**Background**

A brand that sells CNC controls and drives under its own name has its motors made under contract. Its customers build small milling machines and lathes. They need a 1 kW AC servo motor with a holding brake and an absolute encoder, so that vertical feed axes stay up and keep their position when power is lost.

**Goals**

- 3.18 N m continuously at 3,000 rpm, and 18 N m at peak.
- Cogging below 0.03 N m, for smooth slow feeds.
- Hold at least 8.3 N m with the power off.
- Absolute position with at least 200,000 counts a turn.
- Carry 392 N radially at the middle of the taper and 490 N of thrust either way. Bearing life with both loads at 3,000 rpm: 10,000 h.
- Brake and encoder can be changed without pulling the rotor.
- Factory cost below 220 dollars at 20,000 a year.

**Constraints**

- Machine face: 130 mm square flange, 110 h7 pilot 3 mm high, four M8 screws on a 145 mm circle with their heads behind the flange.
- Shaft end: reaches 58 mm from the flange face; 1:10 taper, 16 mm at its large end and 28 mm long, starting 18 mm from the face; 5 mm key; M10 x 1.25 thread, 12 mm long.
- At most 195 mm behind the flange face and 125 mm above the shaft axis, dust caps included. At most 9.5 kg.
- 200 V class three-phase drive, up to 35 A rms for peaks. Brake supply 24 V DC, at most 1 A.
- Existing cables: four-pin shell 18 for power, two-pin CM10 for the brake, ten-pin CM10 for the encoder, all plugged in from above.
- Air up to 40 °C, with coolant spray and oil mist. No fan or coolant supply. IP67, except where the shaft passes out.

# The design

**What the axis asks of the motor**

At 3,000 rpm, 3.18 N m is 1 kW. Three cases size the structure: 18 N m in the shaft and stator, 392 N sideways at the middle of the taper together with 490 N of thrust, and 8.3 N m held with no power. The motor loses heat mainly through its skin and flange.

I line the functions up from the machine backwards: seal, fixed bearing, rotor, floating bearing, brake, encoder. The brake and the encoder then come off from the rear.

**Bearings for an overhung load**

The front bearing's centre lies 18.85 mm behind the flange face and the rear one's at 88 mm, a span of 69.15 mm. The side load acts 50.85 mm ahead of the front bearing, which carries 392 × 120 / 69.15 = 680 N. The rear one carries 288 N.

A wave washer preloads the rear bearing with 150 N, which adds to an outward pull: 490 + 150 = 640 N. For a 6206 rated at 19.5 kN, the equivalent load is 0.56 × 680 + 1.71 × 640 = 1,475 N. Life is (19,500 / 1,475)³ million turns, or 12,800 h. At the same equivalent load a 6205 of 14 kN would give about 4,750 h and fails the brief.

The 6206 is therefore the fixed bearing. A shoulder and a screwed steel keeper clamp its outer ring, which stands 0.15 mm proud of its seat. A shaft shoulder and a circlip hold the inner ring. The 6204 behind floats and takes up thermal growth.

The shaft is C45, turned, with a hardened seal land and ground journals. At the thin end of the taper's keyseat an 11.05 mm circle still fits beside the slot. It alone would carry 18 N m at 68 MPa; normalised C45 yields in shear near 175 MPa. Fatigue at the keyseat's notch is still to be worked out.

**Torque without cogging**

Eight poles and twelve teeth suit short concentrated coils. The stack is 45 mm long with a 79.6 mm bore, and the running gap is 0.55 mm. At peak the gap surface carries 18 / (2π × 0.0395² × 0.045) = 41 kPa.

Cogging repeats 24 times a turn, every 15°. One straight row of magnets would leave it whole, so I use three rows, each set 5° from the next. The rotor sheet has nine stacking holes 40° apart and poles 45° apart. Turning a row by one hole gives the 5°, and one die makes all 90 sheets.

Each tooth has 26 turns of 1.2 mm wire, four coils in series. The torque constant is estimated at 0.65 N m/A, so rated torque takes 3.18 / 0.65 = 4.9 A, or 4.3 A/mm². The peak is estimated at 29 A, inside the drive's 35 A.

**Winding at 20,000 a year**

A closed stator ring leaves about 3 mm between tooth tips, too little for a nozzle to lay 1.3 mm enamelled wire quickly. Loose teeth would wind well, but mean 1,080 separate sheet pieces per motor. I stamp each sheet as a chain of twelve segments with thin hinges. The stack is laid straight for winding, where it opens 9 mm, then closed and welded. The cost target settles this choice.

**A frame that sheds heat and holds the stator**

The frame is a 6063 extrusion, 128 mm over the flats, with scalloped corners for the M8 heads. A die-cast frame loses: 1° of draft over 58 mm takes 1 mm off a wall that is 5 mm at the flats, and A380 conducts heat about half as well.

The stator is shrunk in with 0.1 mm of interference. Aluminium outgrows steel by about 11 millionths per kelvin, so a uniform rise of 0.1 / (118 × 0.000011) = 77 K frees it. Adhesive and two 3 mm dowels therefore back up the fit. At 18 N m each dowel would take 18 / 0.0563 / 2 = 160 N.

Front bracket, rear housing, brake housing, connector box and seal cover have bosses, pockets or cored openings. At this volume they are A380 die castings, machined at seats, joints and holes. Milling them from solid would not meet the cost aim.

**A brake that closes by itself**

Six springs push an armature against a friction disc and a fixed plate. Each spring is compressed 2.95 mm and gives 76 N, together about 460 N. One friction face would hold 0.35 × 460 × 0.0395 = 6.4 N m, too little. Two faces hold 12.7 N m, and still 8.3 N m if friction falls to 0.23.

Ground spacers set the 0.25 mm gap. The coil draws 0.8 A, and its hot pull is estimated at 730 N or more, to be tested.

The brake is a closed unit on three M4 screws, which pass through notches in armature and plate. Two short M5 screws keep the rear housing on the frame when the four long ones come out, so the rotor stays shut in while the brake is changed.

**Reading the angle through a moving shaft**

A code disc fixed straight to the motor shaft would save two bearings. But 490 N of inward thrust overcomes the 150 N preload, and the shaft then shifts by the front bearing's axial play. The disc runs less than 0.5 mm from its sensor. The encoder therefore has its own spindle in two preloaded 688 bearings, driven through an Oldham coupling with 0.3 mm of axial room at each tongue. The coupling is PEEK for the heat of the shaft end, and its spring jaws take out backlash.

The base is die-cast, because it locates bearings, lamp and board. The cover carries only a receptacle, so it is moulded in PBT-GF30, with steel sleeves under its screws.

**Keeping coolant out**

O-rings of 1.5 mm cord, squeezed to 1.2 mm, seal the cylindrical joints. Flat gaskets seal the box and receptacles. An FKM lip seal faces the machine; its lip is estimated to run near 118 °C, too hot for NBR.

**Leads, assembly and service**

Three phase leads run from the power receptacle down through the box to a keyed plug on the winding's connection board. The earth lead has its own screw in the rear housing. The leads have an extra 45 mm loop, so the box can lie aside while they are plugged in. Five encoder leads loop above the board, so the cover lifts clear.

The stator goes into the hot frame first, then its dowels. Rotor, front bearing and bracket enter as one unit from the front. Rear housing, brake hub, brake and brake housing follow from behind, then the connectors, the seal cover and the encoder. The brake goes on powered, so that its free disc finds the hub's teeth. The encoder's angle to the poles is stored on test.

**Check against the brief**

- Rated and peak torque, 40 °C air without a fan: to be tested.
- Cogging below 0.03 N m: to be tested.
- Holding torque: met by calculation, 12.7 N m at a friction of 0.35; the lining's friction is to be tested.
- Counts: met, 262,144.
- Position after a power cut: shown within one turn only. A battery lead reaches the encoder's board, but the model has no turn counter yet; one must be added.
- Shaft loads and life: met as rating life, 12,800 h at the front bearing; the life of its grease when hot is to be tested, and the shaft's fatigue sum is open.
- Brake and encoder service: met; after either change the encoder's angle to the poles is stored again.
- Machine face and shaft end: met as given.
- Size: met, 175 mm behind the face and 113.2 mm above the axis with the cap on.
- Mass: met, 8.5 kg.
- Drive current: estimated 29 A, to be tested. Brake current: met, 0.8 A.
- Cables: met, all three receptacles face up.
- IP67: to be tested; the shaft passage is excluded.
- Cost: not costed; a priced parts list must show it below 220 dollars before release. The castings, extrusion, hinged stator and single rotor die serve it.

Several weak spots stay open. The brake's gap cannot be adjusted and may grow only to about 0.37 mm, so it is for holding and emergencies, not routine stopping. The braked shaft can rock about 0.45°. The buyer has yet to say whether both suit the vertical axes. The joints between the bearings have 0.02 mm of mean play, finer than ordinary turning, and must be gauged. Only 1.3 mm of wall remains under the frame's rear O-ring, so that spigot must be gauged after the stator is shrunk in. The encoder's immunity to static discharge is still to be shown; its receptacle's shell stands on plastic and needs an earth path to the base.

design.py (build123d, millimetres) builds the pieces and their assembly, and ends with product, the parts list, where each made piece names the folder of its shop programs. Its other words: bodies: what moves as one, the first standing still; joins: how the copies of a body hold; joints: a tree, each at 0 in the pose drawn; stops: copies that meet at the end of a range; springs: their two ends; cables: drawn only; order: each copy with the way it comes from, and how far; show: about six seconds of the product at work; stands: false if it is held, hung or bolted down; mounted: what a wall, door or bench holds; yearly: how many are made in a year; spec: the ratings, loads, sizes and flows of such a product; drives: what moves each axis; tools: tool points with their payload. Part 1 of 3:

FILE: design.py
"""AC servo motor, 1 kW, 130 mm flange, with holding brake, taper shaft and absolute encoder.

Pieces on the shaft's axis are drawn with z along it towards the rear and y up. A station is a distance behind the flange face.
Outlines are lists of corners (x, y) or (x, y, radius); half sections are lists of (r, z) or (r, z, radius).
"""
import functools
import math

from build123d import *


# Castings and fits
STOCK = 0.6  # machining stock
DRAFT, CORE_DRAFT = 1.5, 3
SKIN_DRAFT = 1  # on the long outer faces of the housings
LEAD = 0.5  # lead-in chamfer
SPIGOT_PLAY, JOINT_PLAY = 0.04, 0.02  # on the diameter; the body's joints line up the bearings, and are fine-turned to H6 and h5
BOND_PLAY = 0.02  # for retaining compound
BEARING_GRIP = 0.01  # k5 journals
PITCH = {2.5: 0.45, 3: 0.5, 4: 0.7, 5: 0.8, 10: 1.25}
CLEAR = {2.5: 2.7, 3: 3.4, 4: 4.5, 5: 5.5}
CORED = {3: 2.2, 4: 3, 5: 3.8}  # cast leads for tapped holes
HEAD_D = {2.5: 4.5, 3: 5.5, 4: 7, 5: 8.5}  # ISO 4762
KEY_AF = {2.5: 2, 3: 2.5, 4: 3, 5: 4}
WASHER_T = {3: 1, 4: 1.2, 5: 1.2}  # captive spring washers
CORD, CORD_ROOM, CORD_SEAT, SEAL_LEAD = 1.5, 1.2, 2, 1.2  # O-rings: cord, radial room, length of the seat and of the lead-in
GASKET_T, GASKET_GAP, GASKET_HOLE = 1, 0.8, 3.2

# Stations
FRAME_AT, REAR_AT, BRAKE_AT, BODY_END, MOTOR_END = 18, 76, 102, 131.5, 175

# Body section: four flat lobes, with the corners scalloped for the mounting bolts
BODY_W, LOBE_W, SCALLOP_R, LOBE_EDGE_R = 128, 83, 15, 2
TIE_R, TIE_ANGLE = 68, 30
TIE_X, TIE_Y = TIE_R * math.cos(math.radians(TIE_ANGLE)), TIE_R * math.sin(math.radians(TIE_ANGLE))
TIES = [(TIE_X, TIE_Y), (-TIE_Y, TIE_X), (-TIE_X, -TIE_Y), (TIE_Y, -TIE_X)]
SHORT_TIES = [(TIE_X, -TIE_Y), (-TIE_X, TIE_Y)]
FREE_LOBES = [(TIE_Y, TIE_X), (-TIE_Y, -TIE_X)]  # the corners that no screw passes
JOINT_D, JOINT_L, JOINT_GROOVE = 123, 5, 1.4  # spigots between the body's sections
LOBE_CORE_D = 7

# Front bracket
FLANGE_W, FLANGE_T, FLANGE_CORNER_D, FLANGE_EDGE_R = 130, 12, 165, 4
PILOT_D, PILOT_H = 110, 3  # h7
BOLT_CIRCLE, BOLT_HOLE = 145, 9  # for M8
JACK_CIRCLE, JACK_ANGLE, JACK_THREAD, JACK_SINK = 140, -32, 7, 5.8
NOTCH_W, NOTCH_DEPTH = 12.6, 9
RECESS_D, RECESS_FLOOR = 89, 11
FRONT_BEARING = (30, 62, 16)  # 6206
FRONT_BEARING_AT = RECESS_FLOOR - 0.15  # it stands proud of its seat, so the keeper clamps it
FRONT_SHOULDER = FRONT_BEARING_AT + FRONT_BEARING[2]
FRONT_HUB_D, FRONT_HUB_END, FRONT_OPENING_D = 68, 29, 55
FRONT_WEB_END, FRONT_RIB_END, FRONT_CORE_FLOOR = 15, 19, 3.5
RIB_W, BOSS_D = 3, 8.5
CORNER_CORE_D, FLANGE_CORES, BRACKET_LOBE_CORES = 4.5, [(56, 44), (44, 56)], [(38, 52.5), (29.5, 59)]

# Seal cover and bearing keeper
COVER_AT, COVER_T, COVER_BAND = -2.5, 7, 6.5
COVER_L = RECESS_FLOOR - COVER_AT
COVER_SCREW_CIRCLE, COVER_NOTCH_W, COVER_NOTCH_DEPTH = 77, 10.5, 5.5
POCKET_R, POCKET_RIB, POCKET_DEPTH, POCKET_DRAFT = (26.5, 39.5), 5, 4.5, 12
WELL_D, WELL_DEPTH = 44.5, 3.3
SEAL, SEAL_SEAT = (30, 45, 6), 4.5  # its open side and its lip face the machine
COVER_GROOVE_Z = 8.5
KEEPER_OD, KEEPER_ID, KEEPER_T, KEEPER_CIRCLE = 81, 56, 2, 73

# Frame
FRAME_L = REAR_AT - FRAME_AT
FRAME_RAW_BORE = 112
DOWEL, DOWEL_CIRCLE, DOWEL_RIB_D, DOWEL_PLAY = (3, 30), 112.6, 7, 0.1  # two dowels take the stator's torque
SIDE_GROOVE_AT, SIDE_GROOVE_W, SIDE_GROOVE_DEPTH = 25.5, 8, 3.5
TOP_GROOVE_AT, TOP_GROOVE_PITCH, TOP_GROOVE_W, TOP_GROOVE_DEPTH = 12.5, 6.5, 4, 3
FRAME_THREAD = 15
SPIGOT_GROWTH = 0.07  # the rear spigot is turned so much smaller, and swells to its size when the stator is shrunk in beside it
LABEL, LABEL_AT = (30, 24, 0.15), 48.5

# Stator: 12 teeth, four coils in series to a phase; 0.65 N m/A, and 18 N m at 29 A with warm magnets
STACK_AT, SHEET_T, SHEETS = 30, 0.5, 90
STACK_L = SHEETS * SHEET_T
STATOR_D, STATOR_BORE, STATOR_SHRINK = 118, 79.6, 0.1
TEETH, TOOTH_W, TOOTH_TIP_W, SLOT_IN, SLOT_OUT = 12, 11, 17.6, 41.5, 50.5
HINGE_WEB, HINGE_HOLE, HINGE_RECESS, HINGE_RECESS_R = 0.6, 1.4, 0.4, 1.2  # each joint is lanced from the slot to a hole, behind which a web bends
LANCE_W, CLOSING_V = 0.02, 0.8  # the last joint is cut right through, with a vee that lines it up for the weld
PEG_R, PEG_D, PEG_L, PEG_PLAY = 51, 2, 2.5, 0.1
FILM_T, FILM_R, FILM_PROUD, FLAP_PLAY, FLAP_END = 0.25, 0.3, 2.5, 0.1, 40.5  # slot liners
SADDLE_R, SADDLE_WALL, INNER_FLANGE, OUTER_FLANGE, FLANGE_DRAFT = 1.25, 1.5, (1.2, 9.5), (1.8, 10.5), 0.5  # insulators; flanges: thickness, height
TURNS, WIRE_D, COIL_BUILD = 26, 1.2, 6  # 1.3 over the enamel: four layers of six, and two turns in a fifth that has room for four
COIL_END_R, COIL_END_ANGLE, TAIL_PROUD = 49.5, 3, 0.6
RING_OD, RING_ID, BOARD_T = 109, 74, 1.6
RING_AT = STACK_AT + STACK_L + OUTER_FLANGE[1]
PHASE_SOCKET = dict(w=15.2, h=6.4, length=10, depth=7, wall=0.8, grip=6.5, pitch=5.08)
PHASE_MOUTH, PHASE_PIN_Y, PHASE_PIN_D, LEAD_D = 55.5, 46.5, 1.3, 2.2

# Rotor: 8 poles, for 200 Hz at 3,000 rpm. Crowned magnets in three rows, each 5 degrees from the next, keep cogging under 0.03 N m
POLES, CORE_FLAT, CORE_BORE, CORE_GRIP = 8, 34.5, 32, 0.08
ROTOR_D, MAGNET_W, CROWN_R, MAGNET_STOP, WRAP_T = 78, 25, 26, 0.6, 0.25
ROWS, CORE_HOLES, CORE_HOLE_D, CORE_HOLE_R = 3, 9, 6, 22  # the holes take the stacking pins, and afterwards the balancing putty
ROW_SHEETS, ROW_L = SHEETS // ROWS, STACK_L / ROWS
ROW_TURN = 360 / CORE_HOLES  # one hole on, which is 5 degrees short of a pole

# Shaft
REACH, THREAD_D, THREAD_L, RELIEF_D, RELIEF_L = 58, 10, 12, 8, 2.5
TAPER_D, TAPER_L, TAPER = 16, 28, 1 / 10
TAPER_AT = THREAD_L + TAPER_L - REACH
NECK_D, NECK_END, NECK_R, COLLAR_END = 22, -11, 8, -4
SEAL_LAND_D = SEAL[0] - 0.1  # the front bearing passes over it without touching
SHOULDER_D, REAR_SHOULDER_D = 36, 26
REAR_BEARING, REAR_BEARING_AT = (20, 47, 14), 81  # 6204
HUB_SEAT_D, HUB_AT, HUB_L, HUB_SEAT_END = 17, 111, 13, 127.5
STUB_D, STUB_END, TONGUE_W, TONGUE_L = 10, 131, 3, 3
KEY_W = 5  # DIN 6885
KEYSEAT_W = KEY_W - 0.02  # P9
TAPER_KEY_L, TAPER_KEY_AT, TAPER_KEY_FLOOR = 22, -32, 4.3
HUB_KEY_L, HUB_KEY_FLOOR = 12, 5.5
# Groove, thickness, groove width, outside, height of the lugs: DIN 471, and on the encoder's spindle a snap ring without lugs
CIRCLIPS = {30: (28.6, 1.5, 1.6, 35.6, 5), 17: (16.2, 1, 1.1, 20.8, 3.8), 8: (7.6, 1, 1.1, 10.2, 0)}

# Rear housing
REAR_L = BRAKE_AT - REAR_AT
REAR_FLOOR, YOKE_SEAT = 20, 23.5
REAR_HUB_D, REAR_HUB_FRONT, REAR_OPENING_D, WAVE_T = 56, 4, 39, 1.5
REAR_RIB_FRONT, SPIGOT_WALL = 15, 3
PAD_X, PAD_W, PAD_TOP = -13.5, 54, 68.5
PAD_SCREWS = (44, 16)
WINDOW, WINDOW_LIP = (28, 14, 4), 1  # the gasket's lip keeps the leads off the window's edge
EARTH_R, EARTH_ANGLE, EARTH_SEAT, LUG_ANGLE = 42, 75, 18, 140
EARTH_WASHER = (4.3, 8, 0.5)  # DIN 6798

# Connector box and receptacles
BOX_AT, BOX_W, BOX_TOP, BOX_CHIN, BOX_STEP, FOOT_T = 80, 35.6, 90.5, 66, 80, 4
BOX_FLOOR = PAD_TOP + GASKET_GAP
BOX_BORE = 29
LAND, LAND_STOCK = (7.4, 7), 0.4  # the box stands on four bare lands, which earth it and limit its gasket's squeeze
POWER = dict(flange=35, t=3.2, pitch=27, barrel=28.6, high=17.5, back=25.4, deep=5)  # MIL-DTL-5015, shell 18
SMALL = dict(flange=23, t=2, pitch=17, barrel=15.5, high=6.7, back=12, deep=4)  # CM10
POWER_PINS = {"U": (3.5, 3.5), "V": (3.5, -3.5), "W": (-3.5, -3.5), "E": (-3.5, 3.5)}  # insert 18-10: A, B, C, D clockwise from the key, which lies on +y
POWER_TURN = 180  # the key points to the rear
POWER_THREAD = (25.4 / 18, 3)  # 1 1/8-18 UNEF: its pitch, and the turns below the cap
BARB, BARB_L, BARB_W = 0.35, 1.4, 2  # the latch of the plugs inside
BRAKE_PINS = [(2, 0), (-2, 0)]
ENCODER_PINS = [(x, y) for y, row in ((-2.8, (-2.2, 0, 2.2)), (0, (-3.3, -1.1, 1.1, 3.3)), (2.8, (-2.2, 0, 2.2))) for x in row]
CUP_L = 3  # solder cups
POWER_CAP, SMALL_CAP = (33.5, 13.5), (23, 6.5)  # brim, height
CAP_WALL, CAP_GRIP = 1.2, 0.08

# Brake housing
BRAKE_L = BODY_END - BRAKE_AT
BRAKE_FLOOR = 26
BULGE_R, BULGE_X, BRAKE_EDGE_R = 6.5, 58.4, 4
SCREW_NOTCH_W, SCREW_NOTCH_L = 10.6, 7.5
TOWER_X, TOWER_W, TOWER_TOP, TOWER_Z, TOWER_L = 28, 27, 71.5, 14.5, 28
TOWER_BORE, TOWER_CORE, TOWER_CORE_L = 16, (37, 56.5), 7
ENCODER_AT, ENCODER_D, ENCODER_SPIGOT_D, ENCODER_CIRCLE = 136, 82, 57, 72
BASE_SPIGOT_L, HOOD_SPIGOT_L = 6, 3.5  # the base's spigot guides before its dowel and the spindle's tongue meet
BASE_DOWEL, BASE_DOWEL_SEAT, BASE_DOWEL_PLAY = (3, 8), 5.5, 0.02

# Brake: rated 8.3 N m, from six springs of 76 N and a lining of friction 0.35
# Its coil, 680 turns of 0.35 mm wire, releases it when hot at 21.6 V until the gap has worn to 0.37.
YOKE_AT, YOKE_D, YOKE_ID, YOKE_L, YOKE_PLAY = REAR_AT + YOKE_SEAT, 108, 38, 14.5, 0.1
COIL_GROOVE, COIL_DEPTH, POTTING = (31, 43), 10, 0.4
BRAKE_CIRCLE, YOKE_SCREW_ANGLE = 97, 40
SPACER_ANGLE, SPRING_ANGLE = YOKE_SCREW_ANGLE + 60, YOKE_SCREW_ANGLE - 30
YOKE_SCREW_SEAT, YOKE_CBORE = 8, 8
BRAKE_SOCKET = dict(w=5.8, h=4.4, length=10, depth=5, wall=0.6, grip=3.5, pitch=2)
LEAD_SLOT_W, LEAD_SLOT_DEPTH, BRAKE_MOUTH, BRAKE_LEAD_D = 6, 4.6, 49.5, 1.5  # the slot is open to the pole face, so coil and socket drop in together
SPRINGS, SPRING_D, SPRING_WIRE, SPRING_COILS, SPRING_FREE, SPRING_POCKET = 6, 7.6, 1.3, 4.5, 14.2, (8, 11)
AIR_GAP, ARMATURE_T, DISC_T, PLATE_T, PLATE_ID = 0.25, 4.75, 3, 2.8, 36
ARMATURE_AT = YOKE_AT + YOKE_L + AIR_GAP
SPRING_L = SPRING_POCKET[1] + AIR_GAP
SPACER_SEAT, GUIDE_HOLE = (8, 2), 8.1
SPACER_D, SPACER_L = SPACER_SEAT[0] - 0.02, SPACER_SEAT[1] + AIR_GAP + ARMATURE_T + DISC_T
DISC_D, DISC_BAND_D, DISC_RELIEF, DISC_STOCK = 87, 71, 0.3, 0.2
MODULE, HUB_TEETH, PRESSURE_ANGLE, TOOTH_PLAY = 1.5, 20, 20, 0.08

# Encoder
BASE_T, BASE_BEARING, BASE_SHOULDER, BASE_HUB_D, BASE_OPENING_D = 4.5, (8, 16, 5), 5.8, 22, 13.5  # 688
PRELOAD_GAP = 1.2  # a wave washer between the outer rings presses them apart, against the spindle's shoulder and its snap ring
BASE_BEARINGS_AT = [BASE_SHOULDER, BASE_SHOULDER + BASE_BEARING[2] + PRELOAD_GAP]
BASE_HUB_END = BASE_BEARINGS_AT[1] + BASE_BEARING[2]
BASE_SINK, BASE_SINK_DEPTH = 6.92, 0.1  # for ISO 10642 M3, whose head lies below the face
POST_R, POST_D, POST_END, POST_ANGLE = 22.5, 5.5, 24, 30
BOARD_DOWEL, BOARD_DOWEL_SEAT, BOARD_DOWEL_HOLE = (2, 6), 4, 2.05
TRACK_R, LAMP_D, LAMP_L, LAMP_SEAT, LAMP_BOSS_END = 15.5, 6, 10, 8, 12
COUPLING_D, COUPLING_WEB, COUPLING_PLAY, COUPLING_GRIP = 12, 2, 0.3, 0.08
JAW_T, JAW_LEAN, JAW_ROOT_R = 0.8, 0.15, 0.25  # each slot's spring jaw leans in, and touches the tongue near its own tip only
COUPLING_L = 2 * TONGUE_L + COUPLING_WEB
SPINDLE_TIP = STUB_END + COUPLING_L + 2 * COUPLING_PLAY - TONGUE_L - ENCODER_AT
SPINDLE_FLANGE_D, CODE_DISC_D, CODE_DISC_T, CODE_DISC_Z = 18, 37, 1, 20.3  # the preload takes up the snap ring's play, and the disc then runs 0.3 from the sensor
CENTRING_ROOM = 0.1  # the disc's bore doesn't locate it: it is pushed about on its wet adhesive until its track runs true within 0.002
SENSOR, SOCKET, SOCKET_Y, SOCKET_PITCH, SIGNAL_D = (6, 5, 2.2), (11.4, 3.7, 5.7), 15, 1.25, 0.8
ENCODER_BOARD_D, LAMP_PADS, LAMP_PAD_HOLE = 53, [(-1.5, 22.5), (1.5, 22.5)], 0.8
HOOD_AT, HOOD_WALL, HOOD_FLANGE_T, HOOD_DRAFT = ENCODER_AT + BASE_T, 2.5, 4, 2
HOOD_L = MOTOR_END - HOOD_AT
NECK_Z, NECK_TOP, NECK_BORE = 20, 40, 14
SLEEVE, SLEEVE_GRIP = (4.3, 6, HOOD_FLANGE_T), 0.08  # steel sleeves take the screws' load off the plastic

NUT_PLACE = (10, 51)


def polar(r, angle):
    return r * math.cos(math.radians(angle)), r * math.sin(math.radians(angle))


def circle_of(d, count, start):
    return [polar(d / 2, start + 360 * k / count) for k in range(count)]


def turned_by(points, angle):
    c, s = polar(1, angle)
    return [(x * c - y * s, x * s + y * c, *rest) for x, y, *rest in points]


def slope(length, angle):
    return length * math.tan(math.radians(angle))


def corners(w, h, x=0, y=0):
    return [(x + i * w / 2, y + j * h / 2) for i, j in ((1, 1), (-1, 1), (-1, -1), (1, -1))]


def round_corner(before, here, after, radius):
    """Start, middle and end of the arc that rounds a corner."""
    back, on = (before - here).normalized(), (after - here).normalized()
    half = math.radians(back.get_angle(on)) / 2
    leg, rise = radius / math.tan(half), radius / math.sin(half) - radius
    return [here + back * leg, here + (back + on).normalized() * rise, here + on * leg]


def runs(points, closed=True):
    """An outline as straight runs (a, b) and arcs (a, middle, b)."""
    places = [Vector(*p[:2]) for p in points]
    stops = [round_corner(places[k - 1], places[k], places[(k + 1) % len(places)], p[2]) if any(p[2:]) else [places[k]] for k, p in enumerate(points)]
    out = []
    for stop, after in zip(stops, stops[1:] + [stops[0] if closed else None]):
        if len(stop) == 3:
            out.append(tuple(stop))
        if after and (after[0] - stop[-1]).length > 1e-6:
            out.append((stop[-1], after[0]))
    return out


def outline(points, plane=Plane.XY):
    with BuildSketch(plane) as sketch:
        with BuildLine():
            for run in runs(points):
                (Line if len(run) == 2 else ThreePointArc)(*run)
        make_face()
    return sketch.sketch


def revolved(points):
    with BuildPart() as body:
        revolve(outline(points, Plane.XZ), Axis.Z)
    return body.part


def drafted(sketch, start, end, angle):
    """The sketch at z = start, drawn to z = end and narrowing by the draft angle."""
    with BuildPart() as body:
        extrude(sketch, amount=abs(end - start), dir=(0, 0, 1), taper=angle)
    return (body.part if end > start else body.part.mirror(Plane.XY)).moved(Location((0, 0, start)))


def pin(d, start, end, angle):
    """A round boss or core, d across at z = start and narrowing to z = end."""
    return revolved([(0, start), (d / 2, start), (d / 2 - slope(abs(end - start), angle), end), (0, end)])


def ring(inside, outside, start, end):
    return revolved([(inside / 2, start), (outside / 2, start), (outside / 2, end), (inside / 2, end)])


def drill_depth(d, thread):
    return thread + 2 * PITCH[d]


def tapped(d, thread, flat=False):
    """A blind tapped hole from z = 0 downwards."""
    core, deep = (d - PITCH[d]) / 2, drill_depth(d, thread)
    return revolved([(0, 0), (d / 2, 0), (d / 2, -thread), (core, -thread), (core, -deep), (0, -deep - (0 if flat else slope(core, 31)))])


def reamed(d, depth):
    """A blind dowel hole from z = 0 downwards, drilled 0.2 under its size and 1 deeper."""
    core = d / 2 - 0.1
    return revolved([(0, 0), (d / 2, 0), (d / 2, -depth), (core, -depth), (core, -depth - 1), (0, -depth - 1 - slope(core, 31))])


def facing_front(points, z):
    return [Location((x, y, z), (180, 0, 0)) for x, y in points]


def facing_up(points, y):
    return [Location((x, y, z), (-90, 0, 0)) for x, z in points]


def lobes(edge_r=LOBE_EDGE_R, other_r=LOBE_EDGE_R):
    """The body's section; edge_r rounds the edge beside each tie screw, and other_r the one across the scallop."""
    b, w = BODY_W / 2, LOBE_W / 2
    return [p for k in range(4) for p in turned_by([(b, w, edge_r), (w, w, SCALLOP_R), (w, b, other_r)], 90 * k)]


def lobe_cores(places, face, floor):
    """Pockets that lighten the lobes' corners."""
    return [pin(LOBE_CORE_D, face, floor, 2.5).moved(Location(place)) for place in places]


def rib(inside, outside, root, tip):
    """A radial rib along +x."""
    width = RIB_W + 2 * slope(abs(tip - root), CORE_DRAFT)
    return drafted(outline(corners(outside - inside, width, (inside + outside) / 2)), root, tip, CORE_DRAFT)


def tie_cores(places, front, back):
    """Cored leads for the tie screws' holes, from both faces."""
    return [pin(CLEAR[5] - 0.3, face, face + way * ((back - front) / 2 - 1), 2).moved(Location(place)) for place in places for face, way in ((front, 1), (back, -1))]


def pad_cores(places, top, thread):
    """Cored leads for a pad's M3 threads, on the slide."""
    return [pin(CORED[3], 2 * STOCK, -thread, 2).moved(place) for place in facing_up(places, top)]


def notch(x, y, width, length):
    """A slot with a round end at (x, y) that runs out along +x."""
    return [(x - width / 2, y - width / 2, width / 2), (x + length, y - width / 2), (x + length, y + width / 2), (x - width / 2, y + width / 2, width / 2)]


def spigot_cut(d, length, face, way, inside, outside, growth=0):
    """A turned spigot and the face round it, from the spigot's tip outwards; way is 1 if it points to the rear."""
    r, tip = (d - growth - (JOINT_PLAY if d == JOINT_D else SPIGOT_PLAY)) / 2, face + way * length
    return [(inside, tip), (r - 0.3, tip), (r, tip - way * 0.6), (r, face), (outside, face)]


def register_cut(face, way):
    """The bore that takes a body spigot; way is 1 if it runs to the rear."""
    r, floor = JOINT_D / 2, face + way * (JOINT_L + 0.5)
    return [(r + LEAD, face), (r, face + way * SEAL_LEAD), (r, floor), (r - 1.5, floor)]


def joint_groove(face, way):
    """Where a body spigot's O-ring lies along the axis."""
    return face + way * JOINT_GROOVE, face + way * (JOINT_GROOVE + CORD_SEAT)


def groove_cut(d, span):
    return ring(d - 2 * CORD_ROOM, d + 1, *span)


def outer_cut(path, z):
    """What a cut along path takes away, as far as the plane z."""
    return revolved([*path, (path[-1][0], z), (path[0][0], z)])


def inner_cut(path):
    """What lies between path and the axis."""
    if path[-1][1] == path[-2][1]:
        path = path[:-1]
    return revolved([*path, (0, path[-1][1]), (0, path[0][1])])


# ---------------------------------------------------------------- front end

SWING_R = FLANGE_CORNER_D / 2 + 1
ROOM_R = JOINT_D / 2 - 0.4  # the castings' hollows at their mouths
LOBE_SWING_R = math.hypot(BODY_W, LOBE_W) / 2 + 1
BRACKET_FACE = [(RECESS_D / 2 - 1.5, -PILOT_H), (PILOT_D / 2 - LEAD, -PILOT_H), (PILOT_D / 2 - 0.01, LEAD - PILOT_H), (PILOT_D / 2 - 0.01, 0), (SWING_R, 0)]
BRACKET_BORE = [
    (RECESS_D / 2 + LEAD, -PILOT_H), (RECESS_D / 2, SEAL_LEAD - PILOT_H), (RECESS_D / 2, RECESS_FLOOR),
    (FRONT_BEARING[1] / 2 + LEAD, RECESS_FLOOR), (FRONT_BEARING[1] / 2, RECESS_FLOOR + LEAD), (FRONT_BEARING[1] / 2, FRONT_SHOULDER),
    (FRONT_OPENING_D / 2 - 1, FRONT_SHOULDER)]
BRACKET_BACK = [(JOINT_D / 2 - 1.5, FRAME_AT), (LOBE_SWING_R, FRAME_AT)]
BRACKET_REGISTER = register_cut(FRAME_AT, -1)
MOUNT_HOLES = circle_of(BOLT_CIRCLE, 4, 45)
JACK_HOLES = circle_of(JACK_CIRCLE, 2, JACK_ANGLE)
COVER_SCREWS = circle_of(COVER_SCREW_CIRCLE, 4, 45)
KEEPER_SCREWS = circle_of(KEEPER_CIRCLE, 4, 0)


@functools.cache
def front_bracket_casting():
    front, back = -PILOT_H - STOCK, FRAME_AT + STOCK
    recess, seat = RECESS_D / 2 - 0.4, FRONT_BEARING[1] / 2 - 0.4
    with BuildSketch() as flange:
        Rectangle(FLANGE_W, FLANGE_W)
        Circle(FLANGE_CORNER_D / 2, mode=Mode.INTERSECT)
        fillet(flange.vertices(), FLANGE_EDGE_R)
    with BuildPart() as part:
        add(drafted(flange.sketch, FLANGE_T, -STOCK, DRAFT))
        add(drafted(outline(lobes()), FLANGE_T, back, DRAFT))
        add(pin(PILOT_D + 2.5 * STOCK, 0, front, CORE_DRAFT))
        add(pin(FRONT_HUB_D + 6, FRAME_AT, FRONT_HUB_END, CORE_DRAFT))
        # Room for the coil ends, cored on behind the pilot
        add(revolved([
            (FRONT_HUB_D / 2, FRONT_HUB_END + 1), (FRONT_HUB_D / 2 + 0.8, FRONT_WEB_END, 1.5), (RECESS_D / 2 + 3.5, FRONT_WEB_END, 1.5),
            (RECESS_D / 2 + 4.2, FRONT_CORE_FLOOR, 1.5), (ROOM_R - 0.4, FRONT_CORE_FLOOR, 2), (ROOM_R, back), (ROOM_R, FRONT_HUB_END + 1)]), mode=Mode.SUBTRACT)
        # Ribs and screw bosses
        with PolarLocations(0, 8):
            add(rib(RECESS_D / 2 + 1, ROOM_R + 1, FRONT_CORE_FLOOR - 1, FLANGE_T - 1))
        with Locations(COVER_SCREWS + KEEPER_SCREWS):
            add(pin(BOSS_D + 0.5, FRONT_WEB_END - 1, FRONT_RIB_END, CORE_DRAFT))
        # Recess for the seal cover, and bearing seat
        add(inner_cut([
            (recess, front), (recess - 0.7, RECESS_FLOOR - STOCK, 1), (seat, RECESS_FLOOR - STOCK), (seat - 0.7, FRONT_SHOULDER - STOCK, 1),
            (FRONT_OPENING_D / 2 + 0.2, FRONT_SHOULDER - STOCK), (FRONT_OPENING_D / 2, FRONT_HUB_END)]), mode=Mode.SUBTRACT)
        # The corners are cored out from behind, round each bolt's seat
        for places, face in ((FLANGE_CORES, FLANGE_T), (BRACKET_LOBE_CORES, back)):
            with Locations([p for k in range(4) for p in turned_by(places, 90 * k)]):
                add(pin(CORNER_CORE_D, face, FRONT_CORE_FLOOR, 2), mode=Mode.SUBTRACT)
        with Locations(turned_by(JACK_HOLES, 90)):
            add(pin(CORNER_CORE_D, back, FRONT_CORE_FLOOR, 2), mode=Mode.SUBTRACT)
        with Locations(JACK_HOLES):
            add(pin(CORED[5], -STOCK, JACK_THREAD, 2), mode=Mode.SUBTRACT)
        with Locations(TIES):
            add(pin(CLEAR[5] - 0.3, back, NOTCH_DEPTH + 1.5, CORE_DRAFT), mode=Mode.SUBTRACT)
        # Notches for the screw heads, and cored bolt holes
        with PolarLocations(0, 4):
            add(drafted(outline(notch(TIE_X, TIE_Y, NOTCH_W, NOTCH_W)), -STOCK, NOTCH_DEPTH, CORE_DRAFT), mode=Mode.SUBTRACT)
        with Locations(MOUNT_HOLES):
            add(pin(BOLT_HOLE - 0.5, -STOCK, FLANGE_T, 2), mode=Mode.SUBTRACT)
    return part.part


def make_front_bracket():
    with BuildPart() as part:
        add(front_bracket_casting())
        add(outer_cut(BRACKET_FACE, -PILOT_H - 2), mode=Mode.SUBTRACT)
        add(inner_cut(BRACKET_BORE), mode=Mode.SUBTRACT)
        add(outer_cut(BRACKET_BACK, FRONT_HUB_END), mode=Mode.SUBTRACT)
        add(revolved([*BRACKET_REGISTER, (BRACKET_REGISTER[-1][0], FRAME_AT)]), mode=Mode.SUBTRACT)
        with Locations(MOUNT_HOLES):
            Hole(BOLT_HOLE / 2)
        with Locations(TIES):
            Hole(CLEAR[5] / 2)
        with Locations(COVER_SCREWS):
            Hole(4 / 2)
        with Locations(KEEPER_SCREWS):
            Hole(3 / 2)
        with Locations(facing_front(JACK_HOLES, 0)):
            add(tapped(5, JACK_THREAD), mode=Mode.SUBTRACT)
            add(pin(JACK_SINK, 0, -1, 45), mode=Mode.SUBTRACT)
    return part.part


COVER_R = (RECESS_D - 2 * SPIGOT_PLAY) / 2
COVER_HUB_END = SEAL_SEAT + SEAL[2] + 0.3
COVER_RIM = [(SEAL[1] / 2 + 5, COVER_L), (COVER_R - LEAD, COVER_L), (COVER_R, COVER_L - LEAD), (COVER_R, COVER_BAND - 0.5)]
COVER_BORE = [
    (SEAL[1] / 2 + 0.3, COVER_HUB_END), (SEAL[1] / 2, COVER_HUB_END - 0.8), (SEAL[1] / 2, SEAL_SEAT),
    (SEAL[0] / 2 + 0.5, SEAL_SEAT), (SEAL[0] / 2 + 0.5, WELL_DEPTH - 1)]


def cover_pocket():
    with BuildSketch() as pocket:
        Circle(POCKET_R[1])
        Circle(POCKET_R[0], mode=Mode.SUBTRACT)
        apex = POCKET_RIB / 2 / math.sin(math.radians(15))
        Polygon((apex, 0), (apex + RECESS_D, -slope(RECESS_D, 15)), (apex + RECESS_D, slope(RECESS_D, 15)), align=None, mode=Mode.INTERSECT)
        fillet(pocket.vertices(), 2.2)
    with BuildPart() as hollow:
        add(drafted(pocket.sketch, 0, POCKET_DEPTH, POCKET_DRAFT))
        fillet(hollow.faces().sort_by(Axis.Z)[-1].edges(), 1.1)
    return hollow.part


@functools.cache
def seal_cover_casting():
    back, hub, rim = COVER_L + STOCK, SEAL[1] / 2, KEEPER_OD / 2 + 0.6
    with BuildPart() as part:
        add(revolved([
            (WELL_D / 2, 0, 0.6), (COVER_R - 0.4, 0), (COVER_R - 0.15, COVER_BAND), (COVER_R + 0.7, COVER_BAND), (COVER_R + 0.4, back),
            (rim + 0.4, back), (rim - 0.1, COVER_T, 1), (hub + 3.5, COVER_T, 1), (hub + 3.1, COVER_HUB_END), (hub - 0.4, COVER_HUB_END),
            (hub - 0.9, SEAL_SEAT + STOCK), (SEAL[0] / 2, SEAL_SEAT + STOCK), (SEAL[0] / 2 - 0.2, WELL_DEPTH), (WELL_D / 2 - 0.9, WELL_DEPTH, 0.8)]))
        with Locations(COVER_SCREWS):
            add(pin(BOSS_D + 0.5, COVER_T - 0.2, back, CORE_DRAFT))
        for angle in (-15, 15):
            with PolarLocations(0, 4, angle):
                add(cover_pocket(), mode=Mode.SUBTRACT)
        with PolarLocations(0, 4, 45):
            add(drafted(outline(notch(COVER_SCREW_CIRCLE / 2, 0, COVER_NOTCH_W, COVER_NOTCH_W)), 0, COVER_NOTCH_DEPTH, 4), mode=Mode.SUBTRACT)
    return part.part


def make_seal_cover():
    with BuildPart() as part:
        add(seal_cover_casting())
        add(revolved([*COVER_RIM, (COVER_R + 2, COVER_RIM[-1][1]), (COVER_R + 2, COVER_L + 2), (COVER_RIM[0][0], COVER_L + 2)]), mode=Mode.SUBTRACT)
        add(inner_cut(COVER_BORE), mode=Mode.SUBTRACT)
        add(groove_cut(RECESS_D, (COVER_GROOVE_Z, COVER_GROOVE_Z + CORD_SEAT)), mode=Mode.SUBTRACT)
        with Locations(COVER_SCREWS):
            Hole(CLEAR[4] / 2)
    return part.part


def make_bearing_keeper():
    with BuildPart() as part:
        with BuildSketch() as plate:
            Circle(KEEPER_OD / 2)
            with Locations(COVER_SCREWS):
                Circle(BOSS_D / 2 + 1, mode=Mode.SUBTRACT)
            fillet(plate.vertices(), 1)
            Circle(KEEPER_ID / 2, mode=Mode.SUBTRACT)
            with Locations(KEEPER_SCREWS):
                Circle(CLEAR[3] / 2, mode=Mode.SUBTRACT)
        extrude(amount=KEEPER_T)
    return part.part


# ---------------------------------------------------------------- frame and stator

def frame_section():
    b, w = BODY_W / 2, LOBE_W / 2

    def groove(at, width, depth, lean):
        return [(b, at - width / 2, 0.5), (b - depth, at - width / 2 + lean, 0.8), (b - depth, at + width / 2 - lean, 0.8), (b, at + width / 2, 0.5)]

    corner = [(b, w, LOBE_EDGE_R), (w, w, SCALLOP_R), (w, b, LOBE_EDGE_R)]
    side = [p for at in (-SIDE_GROOVE_AT, SIDE_GROOVE_AT) for p in groove(at, SIDE_GROOVE_W, SIDE_GROOVE_DEPTH, 0.6)]
    places = sorted(way * (TOP_GROOVE_AT + k * TOP_GROOVE_PITCH) for way in (-1, 1) for k in range(3))
    top = [p for at in places for p in groove(at, TOP_GROOVE_W, TOP_GROOVE_DEPTH, 0.3)]
    half = side + corner + turned_by(top + corner, 90)
    return half + turned_by(half, 180)


DOWELS = circle_of(DOWEL_CIRCLE, 2, 0)
FRAME_CLEAR_R = (DOWEL_CIRCLE - DOWEL_RIB_D) / 2


def frame_hollow():
    """The extrusion's hole, with a rib for each dowel."""
    with BuildSketch() as hollow:
        Circle(FRAME_RAW_BORE / 2)
        with Locations(DOWELS):
            Circle(DOWEL_RIB_D / 2, mode=Mode.SUBTRACT)
        fillet([v for v in hollow.vertices() if abs(v.Y) > 0.1], 1)
    return hollow.sketch


STATOR_STOP = STACK_AT - FRAME_AT
FRAME_FRONT = spigot_cut(JOINT_D, JOINT_L, 0, -1, FRAME_RAW_BORE / 2 - 1, LOBE_SWING_R)
FRAME_BACK = spigot_cut(JOINT_D, JOINT_L, FRAME_L, 1, FRAME_RAW_BORE / 2 - 1, LOBE_SWING_R, SPIGOT_GROWTH)
FRAME_BORE = [(STATOR_D / 2 + 0.4, FRAME_L + JOINT_L), (STATOR_D / 2, FRAME_L + JOINT_L - 1), (STATOR_D / 2, STATOR_STOP), (FRAME_CLEAR_R - 0.8, STATOR_STOP)]
FRAME_GROOVES = joint_groove(0, -1), joint_groove(FRAME_L, 1)


def make_frame():
    with BuildPart() as part:
        extrude(outline(frame_section(), Plane.XY.offset(-JOINT_L)), amount=FRAME_L + 2 * JOINT_L, dir=(0, 0, 1))
        extrude(frame_hollow(), amount=FRAME_L + JOINT_L, both=True, mode=Mode.SUBTRACT)
        # Spigots with their O-ring grooves, and the stator's bore
        add(outer_cut(FRAME_FRONT, -JOINT_L - 1), mode=Mode.SUBTRACT)
        add(outer_cut(FRAME_BACK, FRAME_L + JOINT_L + 1), mode=Mode.SUBTRACT)
        add([groove_cut(JOINT_D, span) for span in FRAME_GROOVES], mode=Mode.SUBTRACT)
        add(inner_cut(FRAME_BORE), mode=Mode.SUBTRACT)
        with Locations(DOWELS):
            Hole(DOWEL[0] / 2)
        with Locations(facing_front(TIES, 0) + [Location((x, y, FRAME_L)) for x, y in TIES + SHORT_TIES]):
            add(tapped(5, FRAME_THREAD), mode=Mode.SUBTRACT)
    return part.part


def stator_slot():
    """The slot between the tooth on +x and the next, from the bore round to the bore."""
    flank = [(STATOR_BORE / 2 - 3, TOOTH_TIP_W / 2), (SLOT_IN, TOOTH_TIP_W / 2, 0.3), (SLOT_IN, TOOTH_W / 2, 0.3), (SLOT_OUT, TOOTH_W / 2, 0.3)]
    other = turned_by([(x, -y, *r) for x, y, *r in flank[::-1]], 360 / TEETH)
    return [*flank, (SLOT_OUT, slope(SLOT_OUT, 180 / TEETH), 1), *other]


SHEET_R = (STATOR_D + STATOR_SHRINK) / 2
HINGE_R = SHEET_R - HINGE_RECESS - HINGE_WEB - HINGE_HOLE / 2
JOINT_ANGLES = [360 * (k + 0.5) / TEETH for k in range(TEETH)]
PEG_HOLES = circle_of(2 * PEG_R, TEETH, 0)


def lances():
    """The cuts between the segments: eleven end in their hinge's hole, and the last in the weld's groove."""
    start, vee = SLOT_OUT + 1, (SLOT_OUT + 1.5 + HINGE_R) / 2
    hinge = [(start, 0), (HINGE_R, 0)]
    closing = [(start, 0), (vee - CLOSING_V, 0), (vee, CLOSING_V), (vee + CLOSING_V, 0), (HINGE_R, 0)]
    return [turned_by(closing if angle == JOINT_ANGLES[-1] else hinge, angle) for angle in JOINT_ANGLES]


def weld_groove():
    """Opens the last joint's hole to the rim, so that the chain has two ends."""
    return outline(turned_by(notch(HINGE_R, 0, HINGE_HOLE, 2 * HINGE_HOLE), JOINT_ANGLES[-1]))


def stator_rim():
    """The blank: a recess over each joint, and behind each tooth a slot for the winder's jaws, two of which take the dowels."""
    with BuildSketch() as rim:
        Circle(SHEET_R)
        with PolarLocations(SHEET_R - HINGE_RECESS + HINGE_RECESS_R, TEETH, JOINT_ANGLES[0]):
            Circle(HINGE_RECESS_R, mode=Mode.SUBTRACT)
        with PolarLocations(0, TEETH):
            add(outline(notch(DOWEL_CIRCLE / 2, 0, DOWEL[0] + DOWEL_PLAY, 2 * DOWEL[0])), mode=Mode.SUBTRACT)
    return rim.sketch


def make_stator_sheet():  # a chain of twelve segments; laid out straight, it opens 9 mm between the insulators for the winding nozzle
    with BuildPart() as part:
        with BuildSketch():
            add(stator_rim())
            Circle(STATOR_BORE / 2, mode=Mode.SUBTRACT)
            with PolarLocations(0, TEETH):
                add(outline(stator_slot()), mode=Mode.SUBTRACT)
            with PolarLocations(HINGE_R, TEETH, JOINT_ANGLES[0]):
                Circle(HINGE_HOLE / 2, mode=Mode.SUBTRACT)
            add(weld_groove(), mode=Mode.SUBTRACT)
            with Locations(PEG_HOLES):
                Circle((PEG_D + PEG_PLAY) / 2, mode=Mode.SUBTRACT)
            for cut in lances():
                add(outline(cut + turned_by(cut[::-1], math.degrees(LANCE_W / HINGE_R))), mode=Mode.SUBTRACT)
        extrude(amount=SHEET_T)
    return part.part


LINER_L, SADDLE_H = STACK_L + 2 * FILM_PROUD, FILM_PROUD + SADDLE_R


def half_slot(x, clear):
    """How far from the tooth's middle a line lies at x, if it keeps so clear of the slot's middle."""
    return slope(x, 180 / TEETH) - clear / math.cos(math.pi / TEETH)


def liner_face(inset):
    """One face of a liner, from the tooth's tip along the flank and the yoke, and back as the flap."""
    x0, x1, y, clear, r = SLOT_IN + inset, SLOT_OUT - inset, TOOTH_W / 2 + inset, FLAP_PLAY / 2 + inset, FILM_R + FILM_T - inset
    return [(x0, half_slot(SLOT_IN, FLAP_PLAY + FILM_T)), (x0, y, r), (x1, y, r), (x1, half_slot(x1, clear), r), (FLAP_END, half_slot(FLAP_END, clear))]


def make_slot_liner():  # unbroken from end to end of the slot; its flap is folded over the wound coil and parts the phases
    with BuildPart() as part:
        extrude(outline(liner_face(0) + liner_face(FILM_T)[::-1]), amount=LINER_L / 2, both=True)
    return part.part


def make_insulator():  # caps the end of a tooth, behind the liners' ends
    half, length = TOOTH_W / 2, SLOT_OUT - SLOT_IN
    with BuildPart() as part:
        saddle = [(-half, 0), (half, 0), (half - 0.05, SADDLE_H, SADDLE_R), (0.05 - half, SADDLE_H, SADDLE_R)]
        extrude(outline(saddle, Plane.YZ.offset(SLOT_IN - LEAD)), amount=length + 2 * LEAD, dir=(1, 0, 0))
        for x, (thick, high) in ((SLOT_IN - INNER_FLANGE[0], INNER_FLANGE), (SLOT_OUT, OUTER_FLANGE)):
            add(drafted(outline(corners(thick, 2 * half_slot(x, LEAD), x + thick / 2)), 0, high, FLANGE_DRAFT))
        hollow = corners(length - SADDLE_WALL, TOOTH_W - 2 * SADDLE_WALL, SLOT_IN + length / 2 - 0.4)
        add(drafted(outline([(x, y, 0.8) for x, y in hollow]), 0, SADDLE_H - SADDLE_WALL, 2), mode=Mode.SUBTRACT)
        with Locations((PEG_R, 0)):
            add(pin(PEG_D, 0, -PEG_L, 1))
    return part.part


def coil_side():
    """The section of the turns, with y counted from the liner on the tooth's flank."""
    (x0, _), (_, y, _), (x1, *_) = liner_face(FILM_T)[:3]
    low = half_slot(x0, FLAP_PLAY / 2 + FILM_T) - y
    full = x0 + (COIL_BUILD - low) / math.tan(math.pi / TEETH)
    return [(x0, 0, WIRE_D / 2), (x1, 0, WIRE_D / 2), (x1, COIL_BUILD, WIRE_D / 2), (full, COIL_BUILD), (x0, low, WIRE_D / 2)]


def make_coil():
    side, y, z = [(x, y + SADDLE_R, *r) for x, y, *r in coil_side()], TOOTH_W / 2 + FILM_T - SADDLE_R, LINER_L / 2
    with BuildPart() as part:
        extrude(outline(side, Plane((0, y, 0))), amount=z, dir=(0, 0, 1))
        revolve(outline(side, Plane((0, y, z))), Axis((0, y, z), (1, 0, 0)), 90)
        extrude(outline(side, Plane((0, 0, z), x_dir=(1, 0, 0), z_dir=(0, -1, 0))), amount=y, dir=(0, 1, 0))
        mirror(about=Plane.XZ)
        mirror(about=Plane.XY)
        with Locations([polar(COIL_END_R, way * COIL_END_ANGLE) for way in (-1, 1)]):  # its start and its finish
            add(pin(WIRE_D, z + SADDLE_R + 2, STACK_L / 2 + OUTER_FLANGE[1] + BOARD_T + TAIL_PROUD, 0))
    return part.part


COIL_END_HOLE, PHASE_HOLE = WIRE_D + 0.3, PHASE_PIN_D + 0.3
PHASE_PINS = {phase: (PAD_X + k * PHASE_SOCKET["pitch"], PHASE_PIN_Y) for k, phase in enumerate("UVW", -1)}


def make_connection_board():
    with BuildPart() as part:
        add(ring(RING_ID, RING_OD, 0, BOARD_T))
        for way in (-1, 1):
            with PolarLocations(COIL_END_R, TEETH, way * COIL_END_ANGLE):
                Hole(COIL_END_HOLE / 2)
        with Locations(list(PHASE_PINS.values())):
            Hole(PHASE_HOLE / 2)
    return part.part


# ---------------------------------------------------------------- rotor

def rotor_outline():
    """A flat for each magnet, with a stop between each two."""
    w, top = MAGNET_W / 2 + 0.15, CORE_FLAT + MAGNET_STOP
    pole = [(top, -w), (CORE_FLAT, -w), (CORE_FLAT, w), (top, w), (top, slope(top, 180 / POLES), 1)]
    return [p for k in range(POLES) for p in turned_by(pole, 360 * k / POLES)]


def make_rotor_sheet():
    with BuildPart() as part:
        extrude(outline(rotor_outline()), amount=SHEET_T, dir=(0, 0, 1))
        Hole(CORE_BORE / 2)
        with PolarLocations(CORE_HOLE_R, CORE_HOLES):
            Hole(CORE_HOLE_D / 2)
    return part.part


CROWN_AT = ROTOR_D / 2 - CROWN_R

def make_magnet():
    with BuildPart() as part:
        with BuildSketch():
            with Locations((CROWN_AT, 0)):
                Circle(CROWN_R)
            with Locations((CORE_FLAT, 0)):
                Rectangle(ROTOR_D, MAGNET_W, align=(Align.MIN, Align.CENTER), mode=Mode.INTERSECT)
        extrude(amount=ROW_L)
    return part.part


def make_magnet_wrap():  # it lies on the crowns of one row and runs straight between them
    with BuildPart() as part:
        for r, mode in ((CROWN_R + WRAP_T, Mode.ADD), (CROWN_R, Mode.SUBTRACT)):
            across = 2 * (CROWN_AT + r / math.cos(math.pi / POLES))
            extrude(outline([(x, y, r) for x, y in circle_of(across, POLES, 0)]), amount=ROW_L, dir=(0, 0, 1), mode=mode)
    return part.part


FRONT_JOURNAL_D, REAR_JOURNAL_D = FRONT_BEARING[0] + BEARING_GRIP, REAR_BEARING[0] + BEARING_GRIP
CORE_SEAT_D, HUB_JOURNAL_D = CORE_BORE + CORE_GRIP, HUB_SEAT_D - 0.03
REAR_JOURNAL_END = REAR_BEARING_AT + REAR_BEARING[2] + 1
TAPER_TIP_D, SHAFT_END = TAPER_D - TAPER * TAPER_L, STUB_END + TONGUE_L
SHAFT_FRONT = [
    (THREAD_D / 2 - 1, -REACH), (THREAD_D / 2, 1 - REACH), (THREAD_D / 2, THREAD_L - REACH),
    (TAPER_TIP_D / 2 - LEAD, THREAD_L - REACH), (TAPER_TIP_D / 2 + TAPER * LEAD / 2, THREAD_L - REACH + LEAD),
    (TAPER_D / 2, TAPER_AT), (TAPER_D / 2, NECK_END - 3, NECK_R), (NECK_D / 2, NECK_END), (NECK_D / 2, COLLAR_END, 1.5),
    (SEAL_LAND_D / 2 - 0.8, COLLAR_END), (SEAL_LAND_D / 2, COLLAR_END + 1.5), (SEAL_LAND_D / 2, FRONT_BEARING_AT - LEAD),
    (FRONT_JOURNAL_D / 2, FRONT_BEARING_AT + LEAD), (FRONT_JOURNAL_D / 2, FRONT_SHOULDER),
    (SHOULDER_D / 2 - 0.3, FRONT_SHOULDER), (SHOULDER_D / 2, FRONT_SHOULDER + 0.3)]
SHAFT_REAR = [
    (STUB_D / 2 - LEAD, SHAFT_END), (STUB_D / 2, SHAFT_END - LEAD), (STUB_D / 2, HUB_SEAT_END),
    (HUB_JOURNAL_D / 2 - LEAD, HUB_SEAT_END), (HUB_JOURNAL_D / 2, HUB_SEAT_END - LEAD), (HUB_JOURNAL_D / 2, HUB_AT),
    (REAR_BEARING[0] / 2 - 0.5, HUB_AT), (REAR_BEARING[0] / 2 - 0.2, HUB_AT - 0.3), (REAR_BEARING[0] / 2 - 0.2, REAR_JOURNAL_END + 0.8),
    (REAR_JOURNAL_D / 2, REAR_JOURNAL_END), (REAR_JOURNAL_D / 2, REAR_BEARING_AT),
    (REAR_SHOULDER_D / 2 - 0.3, REAR_BEARING_AT), (REAR_SHOULDER_D / 2, REAR_BEARING_AT - 0.3), (REAR_SHOULDER_D / 2, STACK_AT + STACK_L + 2),
    (CORE_SEAT_D / 2 - LEAD, STACK_AT + STACK_L + 2), (CORE_SEAT_D / 2, STACK_AT + STACK_L + 0.5), (CORE_SEAT_D / 2, STACK_AT), (SHOULDER_D / 2, STACK_AT)]
FRONT_GROOVE_AT, REAR_GROOVE_AT = FRONT_BEARING_AT - CIRCLIPS[30][2], HUB_AT + HUB_L
HUB_KEY_AT = HUB_AT + HUB_L / 2
KEYSEATS = [(TAPER_KEY_AT, TAPER_KEY_L, TAPER_KEY_FLOOR), (HUB_KEY_AT, HUB_KEY_L, HUB_KEY_FLOOR)]
FRONT_CENTRE_D, REAR_CENTRE_D = 4, 2  # centre holes


def make_shaft():
    with BuildPart() as part:
        add(revolved([
            (0, slope(FRONT_CENTRE_D / 2, 60) - REACH), (FRONT_CENTRE_D / 2, -REACH), *SHAFT_FRONT,
            *SHAFT_REAR[::-1], (REAR_CENTRE_D / 2, SHAFT_END), (0, SHAFT_END - slope(REAR_CENTRE_D / 2, 60))]))
        add(ring(RELIEF_D, THREAD_D + 1, THREAD_L - REACH - RELIEF_L, THREAD_L - REACH), mode=Mode.SUBTRACT)
        for d, at in ((30, FRONT_GROOVE_AT), (17, REAR_GROOVE_AT)):
            add(ring(CIRCLIPS[d][0], d + 1, at, at + CIRCLIPS[d][2]), mode=Mode.SUBTRACT)
        for at, length, floor in KEYSEATS:
            with BuildSketch(Plane.XZ.offset(floor)):
                with Locations((0, at)):
                    SlotOverall(length, KEYSEAT_W, rotation=90)
            extrude(amount=KEY_W, mode=Mode.SUBTRACT)
        # Tongue for the encoder's coupling
        with Locations([(way * (TONGUE_W + STUB_D) / 2, 0, SHAFT_END) for way in (-1, 1)]):
            Box(STUB_D, 2 * STUB_D, 2 * TONGUE_L, mode=Mode.SUBTRACT)
    return part.part


# ---------------------------------------------------------------- rear housing and connector box

REAR_SEAT_END = REAR_BEARING_AT + REAR_BEARING[2] + WAVE_T - REAR_AT
JOINT_FACE = [(JOINT_D / 2 - 1.5, 0), (LOBE_SWING_R + 7, 0)]
JOINT_REGISTER = register_cut(0, 1)
REAR_BACK = spigot_cut(JOINT_D, JOINT_L, REAR_L, 1, JOINT_D / 2 - SPIGOT_WALL - 1.5, LOBE_SWING_R + 4)
REAR_GROOVE = joint_groove(REAR_L, 1)
REAR_BORE = [
    (REAR_BEARING[1] / 2 + LEAD, REAR_HUB_FRONT), (REAR_BEARING[1] / 2 + 0.01, REAR_HUB_FRONT + LEAD), (REAR_BEARING[1] / 2 + 0.01, REAR_SEAT_END),
    (REAR_OPENING_D / 2 - 1, REAR_SEAT_END)]
REAR_YOKE_SEAT = [(YOKE_D / 2 + LEAD, REAR_L), (YOKE_D / 2, REAR_L - LEAD), (YOKE_D / 2, YOKE_SEAT), (REAR_OPENING_D / 2 - 1.5, YOKE_SEAT)]
YOKE_SCREWS = circle_of(BRAKE_CIRCLE, 3, YOKE_SCREW_ANGLE)
EARTH_SCREW = polar(EARTH_R, EARTH_ANGLE)
PAD_HOLES = corners(*PAD_SCREWS, PAD_X, REAR_L / 2)
PAD_THREAD = 5


def rear_window():
    """The slide's core that opens the way for the leads."""
    w, h, r = WINDOW
    core = drafted(outline([(x, y, r) for x, y in corners(w, h)]), 0, ROOM_R - PAD_TOP - 9, 2)
    return core.moved(facing_up([(PAD_X, REAR_L / 2)], PAD_TOP + 2 * STOCK)[0])


def rear_room():
    """Room for the coil ends and the connection board, round the bearing hub."""
    seat, hub = REAR_BEARING[1] / 2 - 0.4, REAR_HUB_D / 2
    return inner_cut([
        (ROOM_R, -STOCK), (ROOM_R - 0.8, REAR_FLOOR, 1.5), (hub + 0.7, REAR_FLOOR, 1.5), (hub, REAR_HUB_FRONT, 0.8), (seat, REAR_HUB_FRONT),
        (seat - 0.7, REAR_SEAT_END - STOCK, 1), (REAR_OPENING_D / 2 + 0.3, REAR_SEAT_END - STOCK), (REAR_OPENING_D / 2, YOKE_SEAT + STOCK)])


@functools.cache
def rear_housing_casting():
    back, wall = REAR_L + JOINT_L + STOCK, JOINT_D / 2 - SPIGOT_WALL
    with BuildPart() as part:
        add(drafted(outline(lobes()), -STOCK, REAR_L + STOCK, SKIN_DRAFT))
        pad = [(x, y, 1) for x, y in corners(PAD_W, 2 * (PAD_TOP + STOCK + 0.3 - BODY_W / 2), PAD_X, BODY_W / 2)]
        add(drafted(outline(pad), -STOCK, REAR_L + STOCK, SKIN_DRAFT))
        add(pin(JOINT_D + 2.5 * STOCK, REAR_L, back, CORE_DRAFT))
        add(rear_room(), mode=Mode.SUBTRACT)
        # Seat for the brake
        add(inner_cut([(wall, back), (wall - 0.3, REAR_L, 1), (YOKE_D / 2 - 0.5, REAR_L), (YOKE_D / 2 - 0.7, YOKE_SEAT + STOCK)]), mode=Mode.SUBTRACT)
        # Ribs, and bosses for the brake's screws and the earth screw
        for angle in (YOKE_SCREW_ANGLE, YOKE_SCREW_ANGLE + 90):
            with PolarLocations(0, 3, angle):
                add(rib(REAR_HUB_D / 2 - 1, ROOM_R + 0.5, REAR_FLOOR + 1, REAR_RIB_FRONT + 1))
        for places, seat in ((YOKE_SCREWS, REAR_RIB_FRONT), ([EARTH_SCREW], EARTH_SEAT)):
            with Locations(places):
                add(pin(BOSS_D + 1, REAR_FLOOR + 1, seat, CORE_DRAFT))
        add(rear_window(), mode=Mode.SUBTRACT)
        add(pad_cores(PAD_HOLES, PAD_TOP, PAD_THREAD), mode=Mode.SUBTRACT)
        add(lobe_cores(FREE_LOBES, -STOCK, REAR_L - 3), mode=Mode.SUBTRACT)
        add(tie_cores(TIES + SHORT_TIES, -STOCK, REAR_L + STOCK), mode=Mode.SUBTRACT)
    return part.part


def make_rear_housing():
    with BuildPart() as part:
        add(rear_housing_casting())
        add(outer_cut(JOINT_FACE, -2), mode=Mode.SUBTRACT)
        add(revolved([*JOINT_REGISTER, (JOINT_REGISTER[-1][0], 0)]), mode=Mode.SUBTRACT)
        add(outer_cut(REAR_BACK, REAR_L + JOINT_L + 2), mode=Mode.SUBTRACT)
        add(groove_cut(JOINT_D, REAR_GROOVE), mode=Mode.SUBTRACT)
        add(inner_cut(REAR_BORE), mode=Mode.SUBTRACT)
        add(inner_cut(REAR_YOKE_SEAT), mode=Mode.SUBTRACT)
        with Locations((0, PAD_TOP, 0)):
            Box(BODY_W, BODY_W, BODY_W, align=(Align.CENTER, Align.MIN, Align.CENTER), mode=Mode.SUBTRACT)
        with Locations(TIES + SHORT_TIES):
            Hole(CLEAR[5] / 2)
        with Locations(YOKE_SCREWS + [EARTH_SCREW]):
            Hole(4 / 2)
        with Locations(facing_up(PAD_HOLES, PAD_TOP)):
            add(tapped(3, PAD_THREAD, flat=True), mode=Mode.SUBTRACT)
    return part.part


# The box is drawn with z up from its foot and y towards the flange.
BOX_H = BOX_TOP - BOX_FLOOR
BOX_Y = REAR_AT + REAR_L / 2 - BOX_AT
FOOT_L = REAR_L - 0.6
BOX_SCREWS = corners(POWER["pitch"], POWER["pitch"], 0, BOX_Y)
BOX_THREAD = 7.5
BOX_THROAT = 6  # where the two cores meet


def rounded(w, h, r, x=0, y=0):
    return outline([(a, b, r) for a, b in corners(w, h, x, y)])


def box_bore():
    """Room for the receptacle and its leads."""
    return revolved([(0, BOX_H), (BOX_BORE / 2, BOX_H), (BOX_BORE / 2 - 0.8, 2, 1.5), (0, 2)]).moved(Location((0, BOX_Y)))


@functools.cache
def connector_box_casting():
    chin = BOX_W / 2 + BOX_Y - REAR_L / 2 - 0.5
    with BuildPart() as part:
        add(drafted(rounded(PAD_W, FOOT_L, 1.5), 0, FOOT_T, 3))
        add(drafted(rounded(BOX_W, BOX_W, 2, 0, BOX_Y), 0, BOX_H, SKIN_DRAFT + 0.1))
        add(drafted(rounded(BOX_W + 1.5, FOOT_L - 0.5, 1.5), 0, BOX_STEP - BOX_FLOOR, 2))
        add(drafted(rounded(BOX_W, chin, 2, 0, BOX_Y + (BOX_W - chin) / 2), 0, BOX_CHIN - BOX_FLOOR, 3))
        with Locations(corners(*PAD_SCREWS)):
            add(drafted(rounded(*LAND, 1.5), 0, -GASKET_GAP - LAND_STOCK, 5))
        add(box_bore(), mode=Mode.SUBTRACT)
        add(drafted(rounded(*WINDOW), 0, BOX_THROAT, 4), mode=Mode.SUBTRACT)  # the leads' way down
    return part.part


def make_connector_box():
    with BuildPart() as part:
        add(connector_box_casting())
        with Locations((0, 0, -GASKET_GAP)):
            Box(PAD_W, FOOT_L, FOOT_T, align=(Align.CENTER, Align.CENTER, Align.MAX), mode=Mode.SUBTRACT)
        with Locations(corners(*PAD_SCREWS)):
            Hole(CLEAR[3] / 2)
        with Locations([(x, y, BOX_H) for x, y in BOX_SCREWS]):
            add(tapped(3, BOX_THREAD), mode=Mode.SUBTRACT)
    return part.part


def make_box_gasket():
    with BuildPart() as part:
        with BuildSketch():
            RectangleRounded(PAD_W, FOOT_L, 1.5)
            RectangleRounded(WINDOW[0] - 2 * WINDOW_LIP, WINDOW[1] - 2 * WINDOW_LIP, WINDOW[2] - WINDOW_LIP, mode=Mode.SUBTRACT)
            with Locations(corners(PAD_W, FOOT_L)):  # room for the box's lands
                RectangleRounded(PAD_W - PAD_SCREWS[0] + LAND[0] + 0.6, FOOT_L - PAD_SCREWS[1] + LAND[1] + 0.6, 1.5, mode=Mode.SUBTRACT)
        extrude(amount=GASKET_T)
    return part.part


# ---------------------------------------------------------------- brake

ENCODER_SEAT = ENCODER_AT - BRAKE_AT
BRAKE_BACK = [(ENCODER_SPIGOT_D / 2 - 1.5, ENCODER_SEAT), (ENCODER_D / 2 + 1.5, ENCODER_SEAT)]
BRAKE_BORE = [  # with a seat for the encoder's O-ring
    (ENCODER_SPIGOT_D / 2 + CORD_ROOM + 0.4, ENCODER_SEAT), (ENCODER_SPIGOT_D / 2 + CORD_ROOM, ENCODER_SEAT - 0.7),
    (ENCODER_SPIGOT_D / 2 + CORD_ROOM, ENCODER_SEAT - CORD_SEAT), (ENCODER_SPIGOT_D / 2 + 0.3, ENCODER_SEAT - CORD_SEAT),
    (ENCODER_SPIGOT_D / 2, ENCODER_SEAT - CORD_SEAT - 0.3), (ENCODER_SPIGOT_D / 2, BRAKE_FLOOR - 1)]
ENCODER_SCREWS = circle_of(ENCODER_CIRCLE, 4, 45)
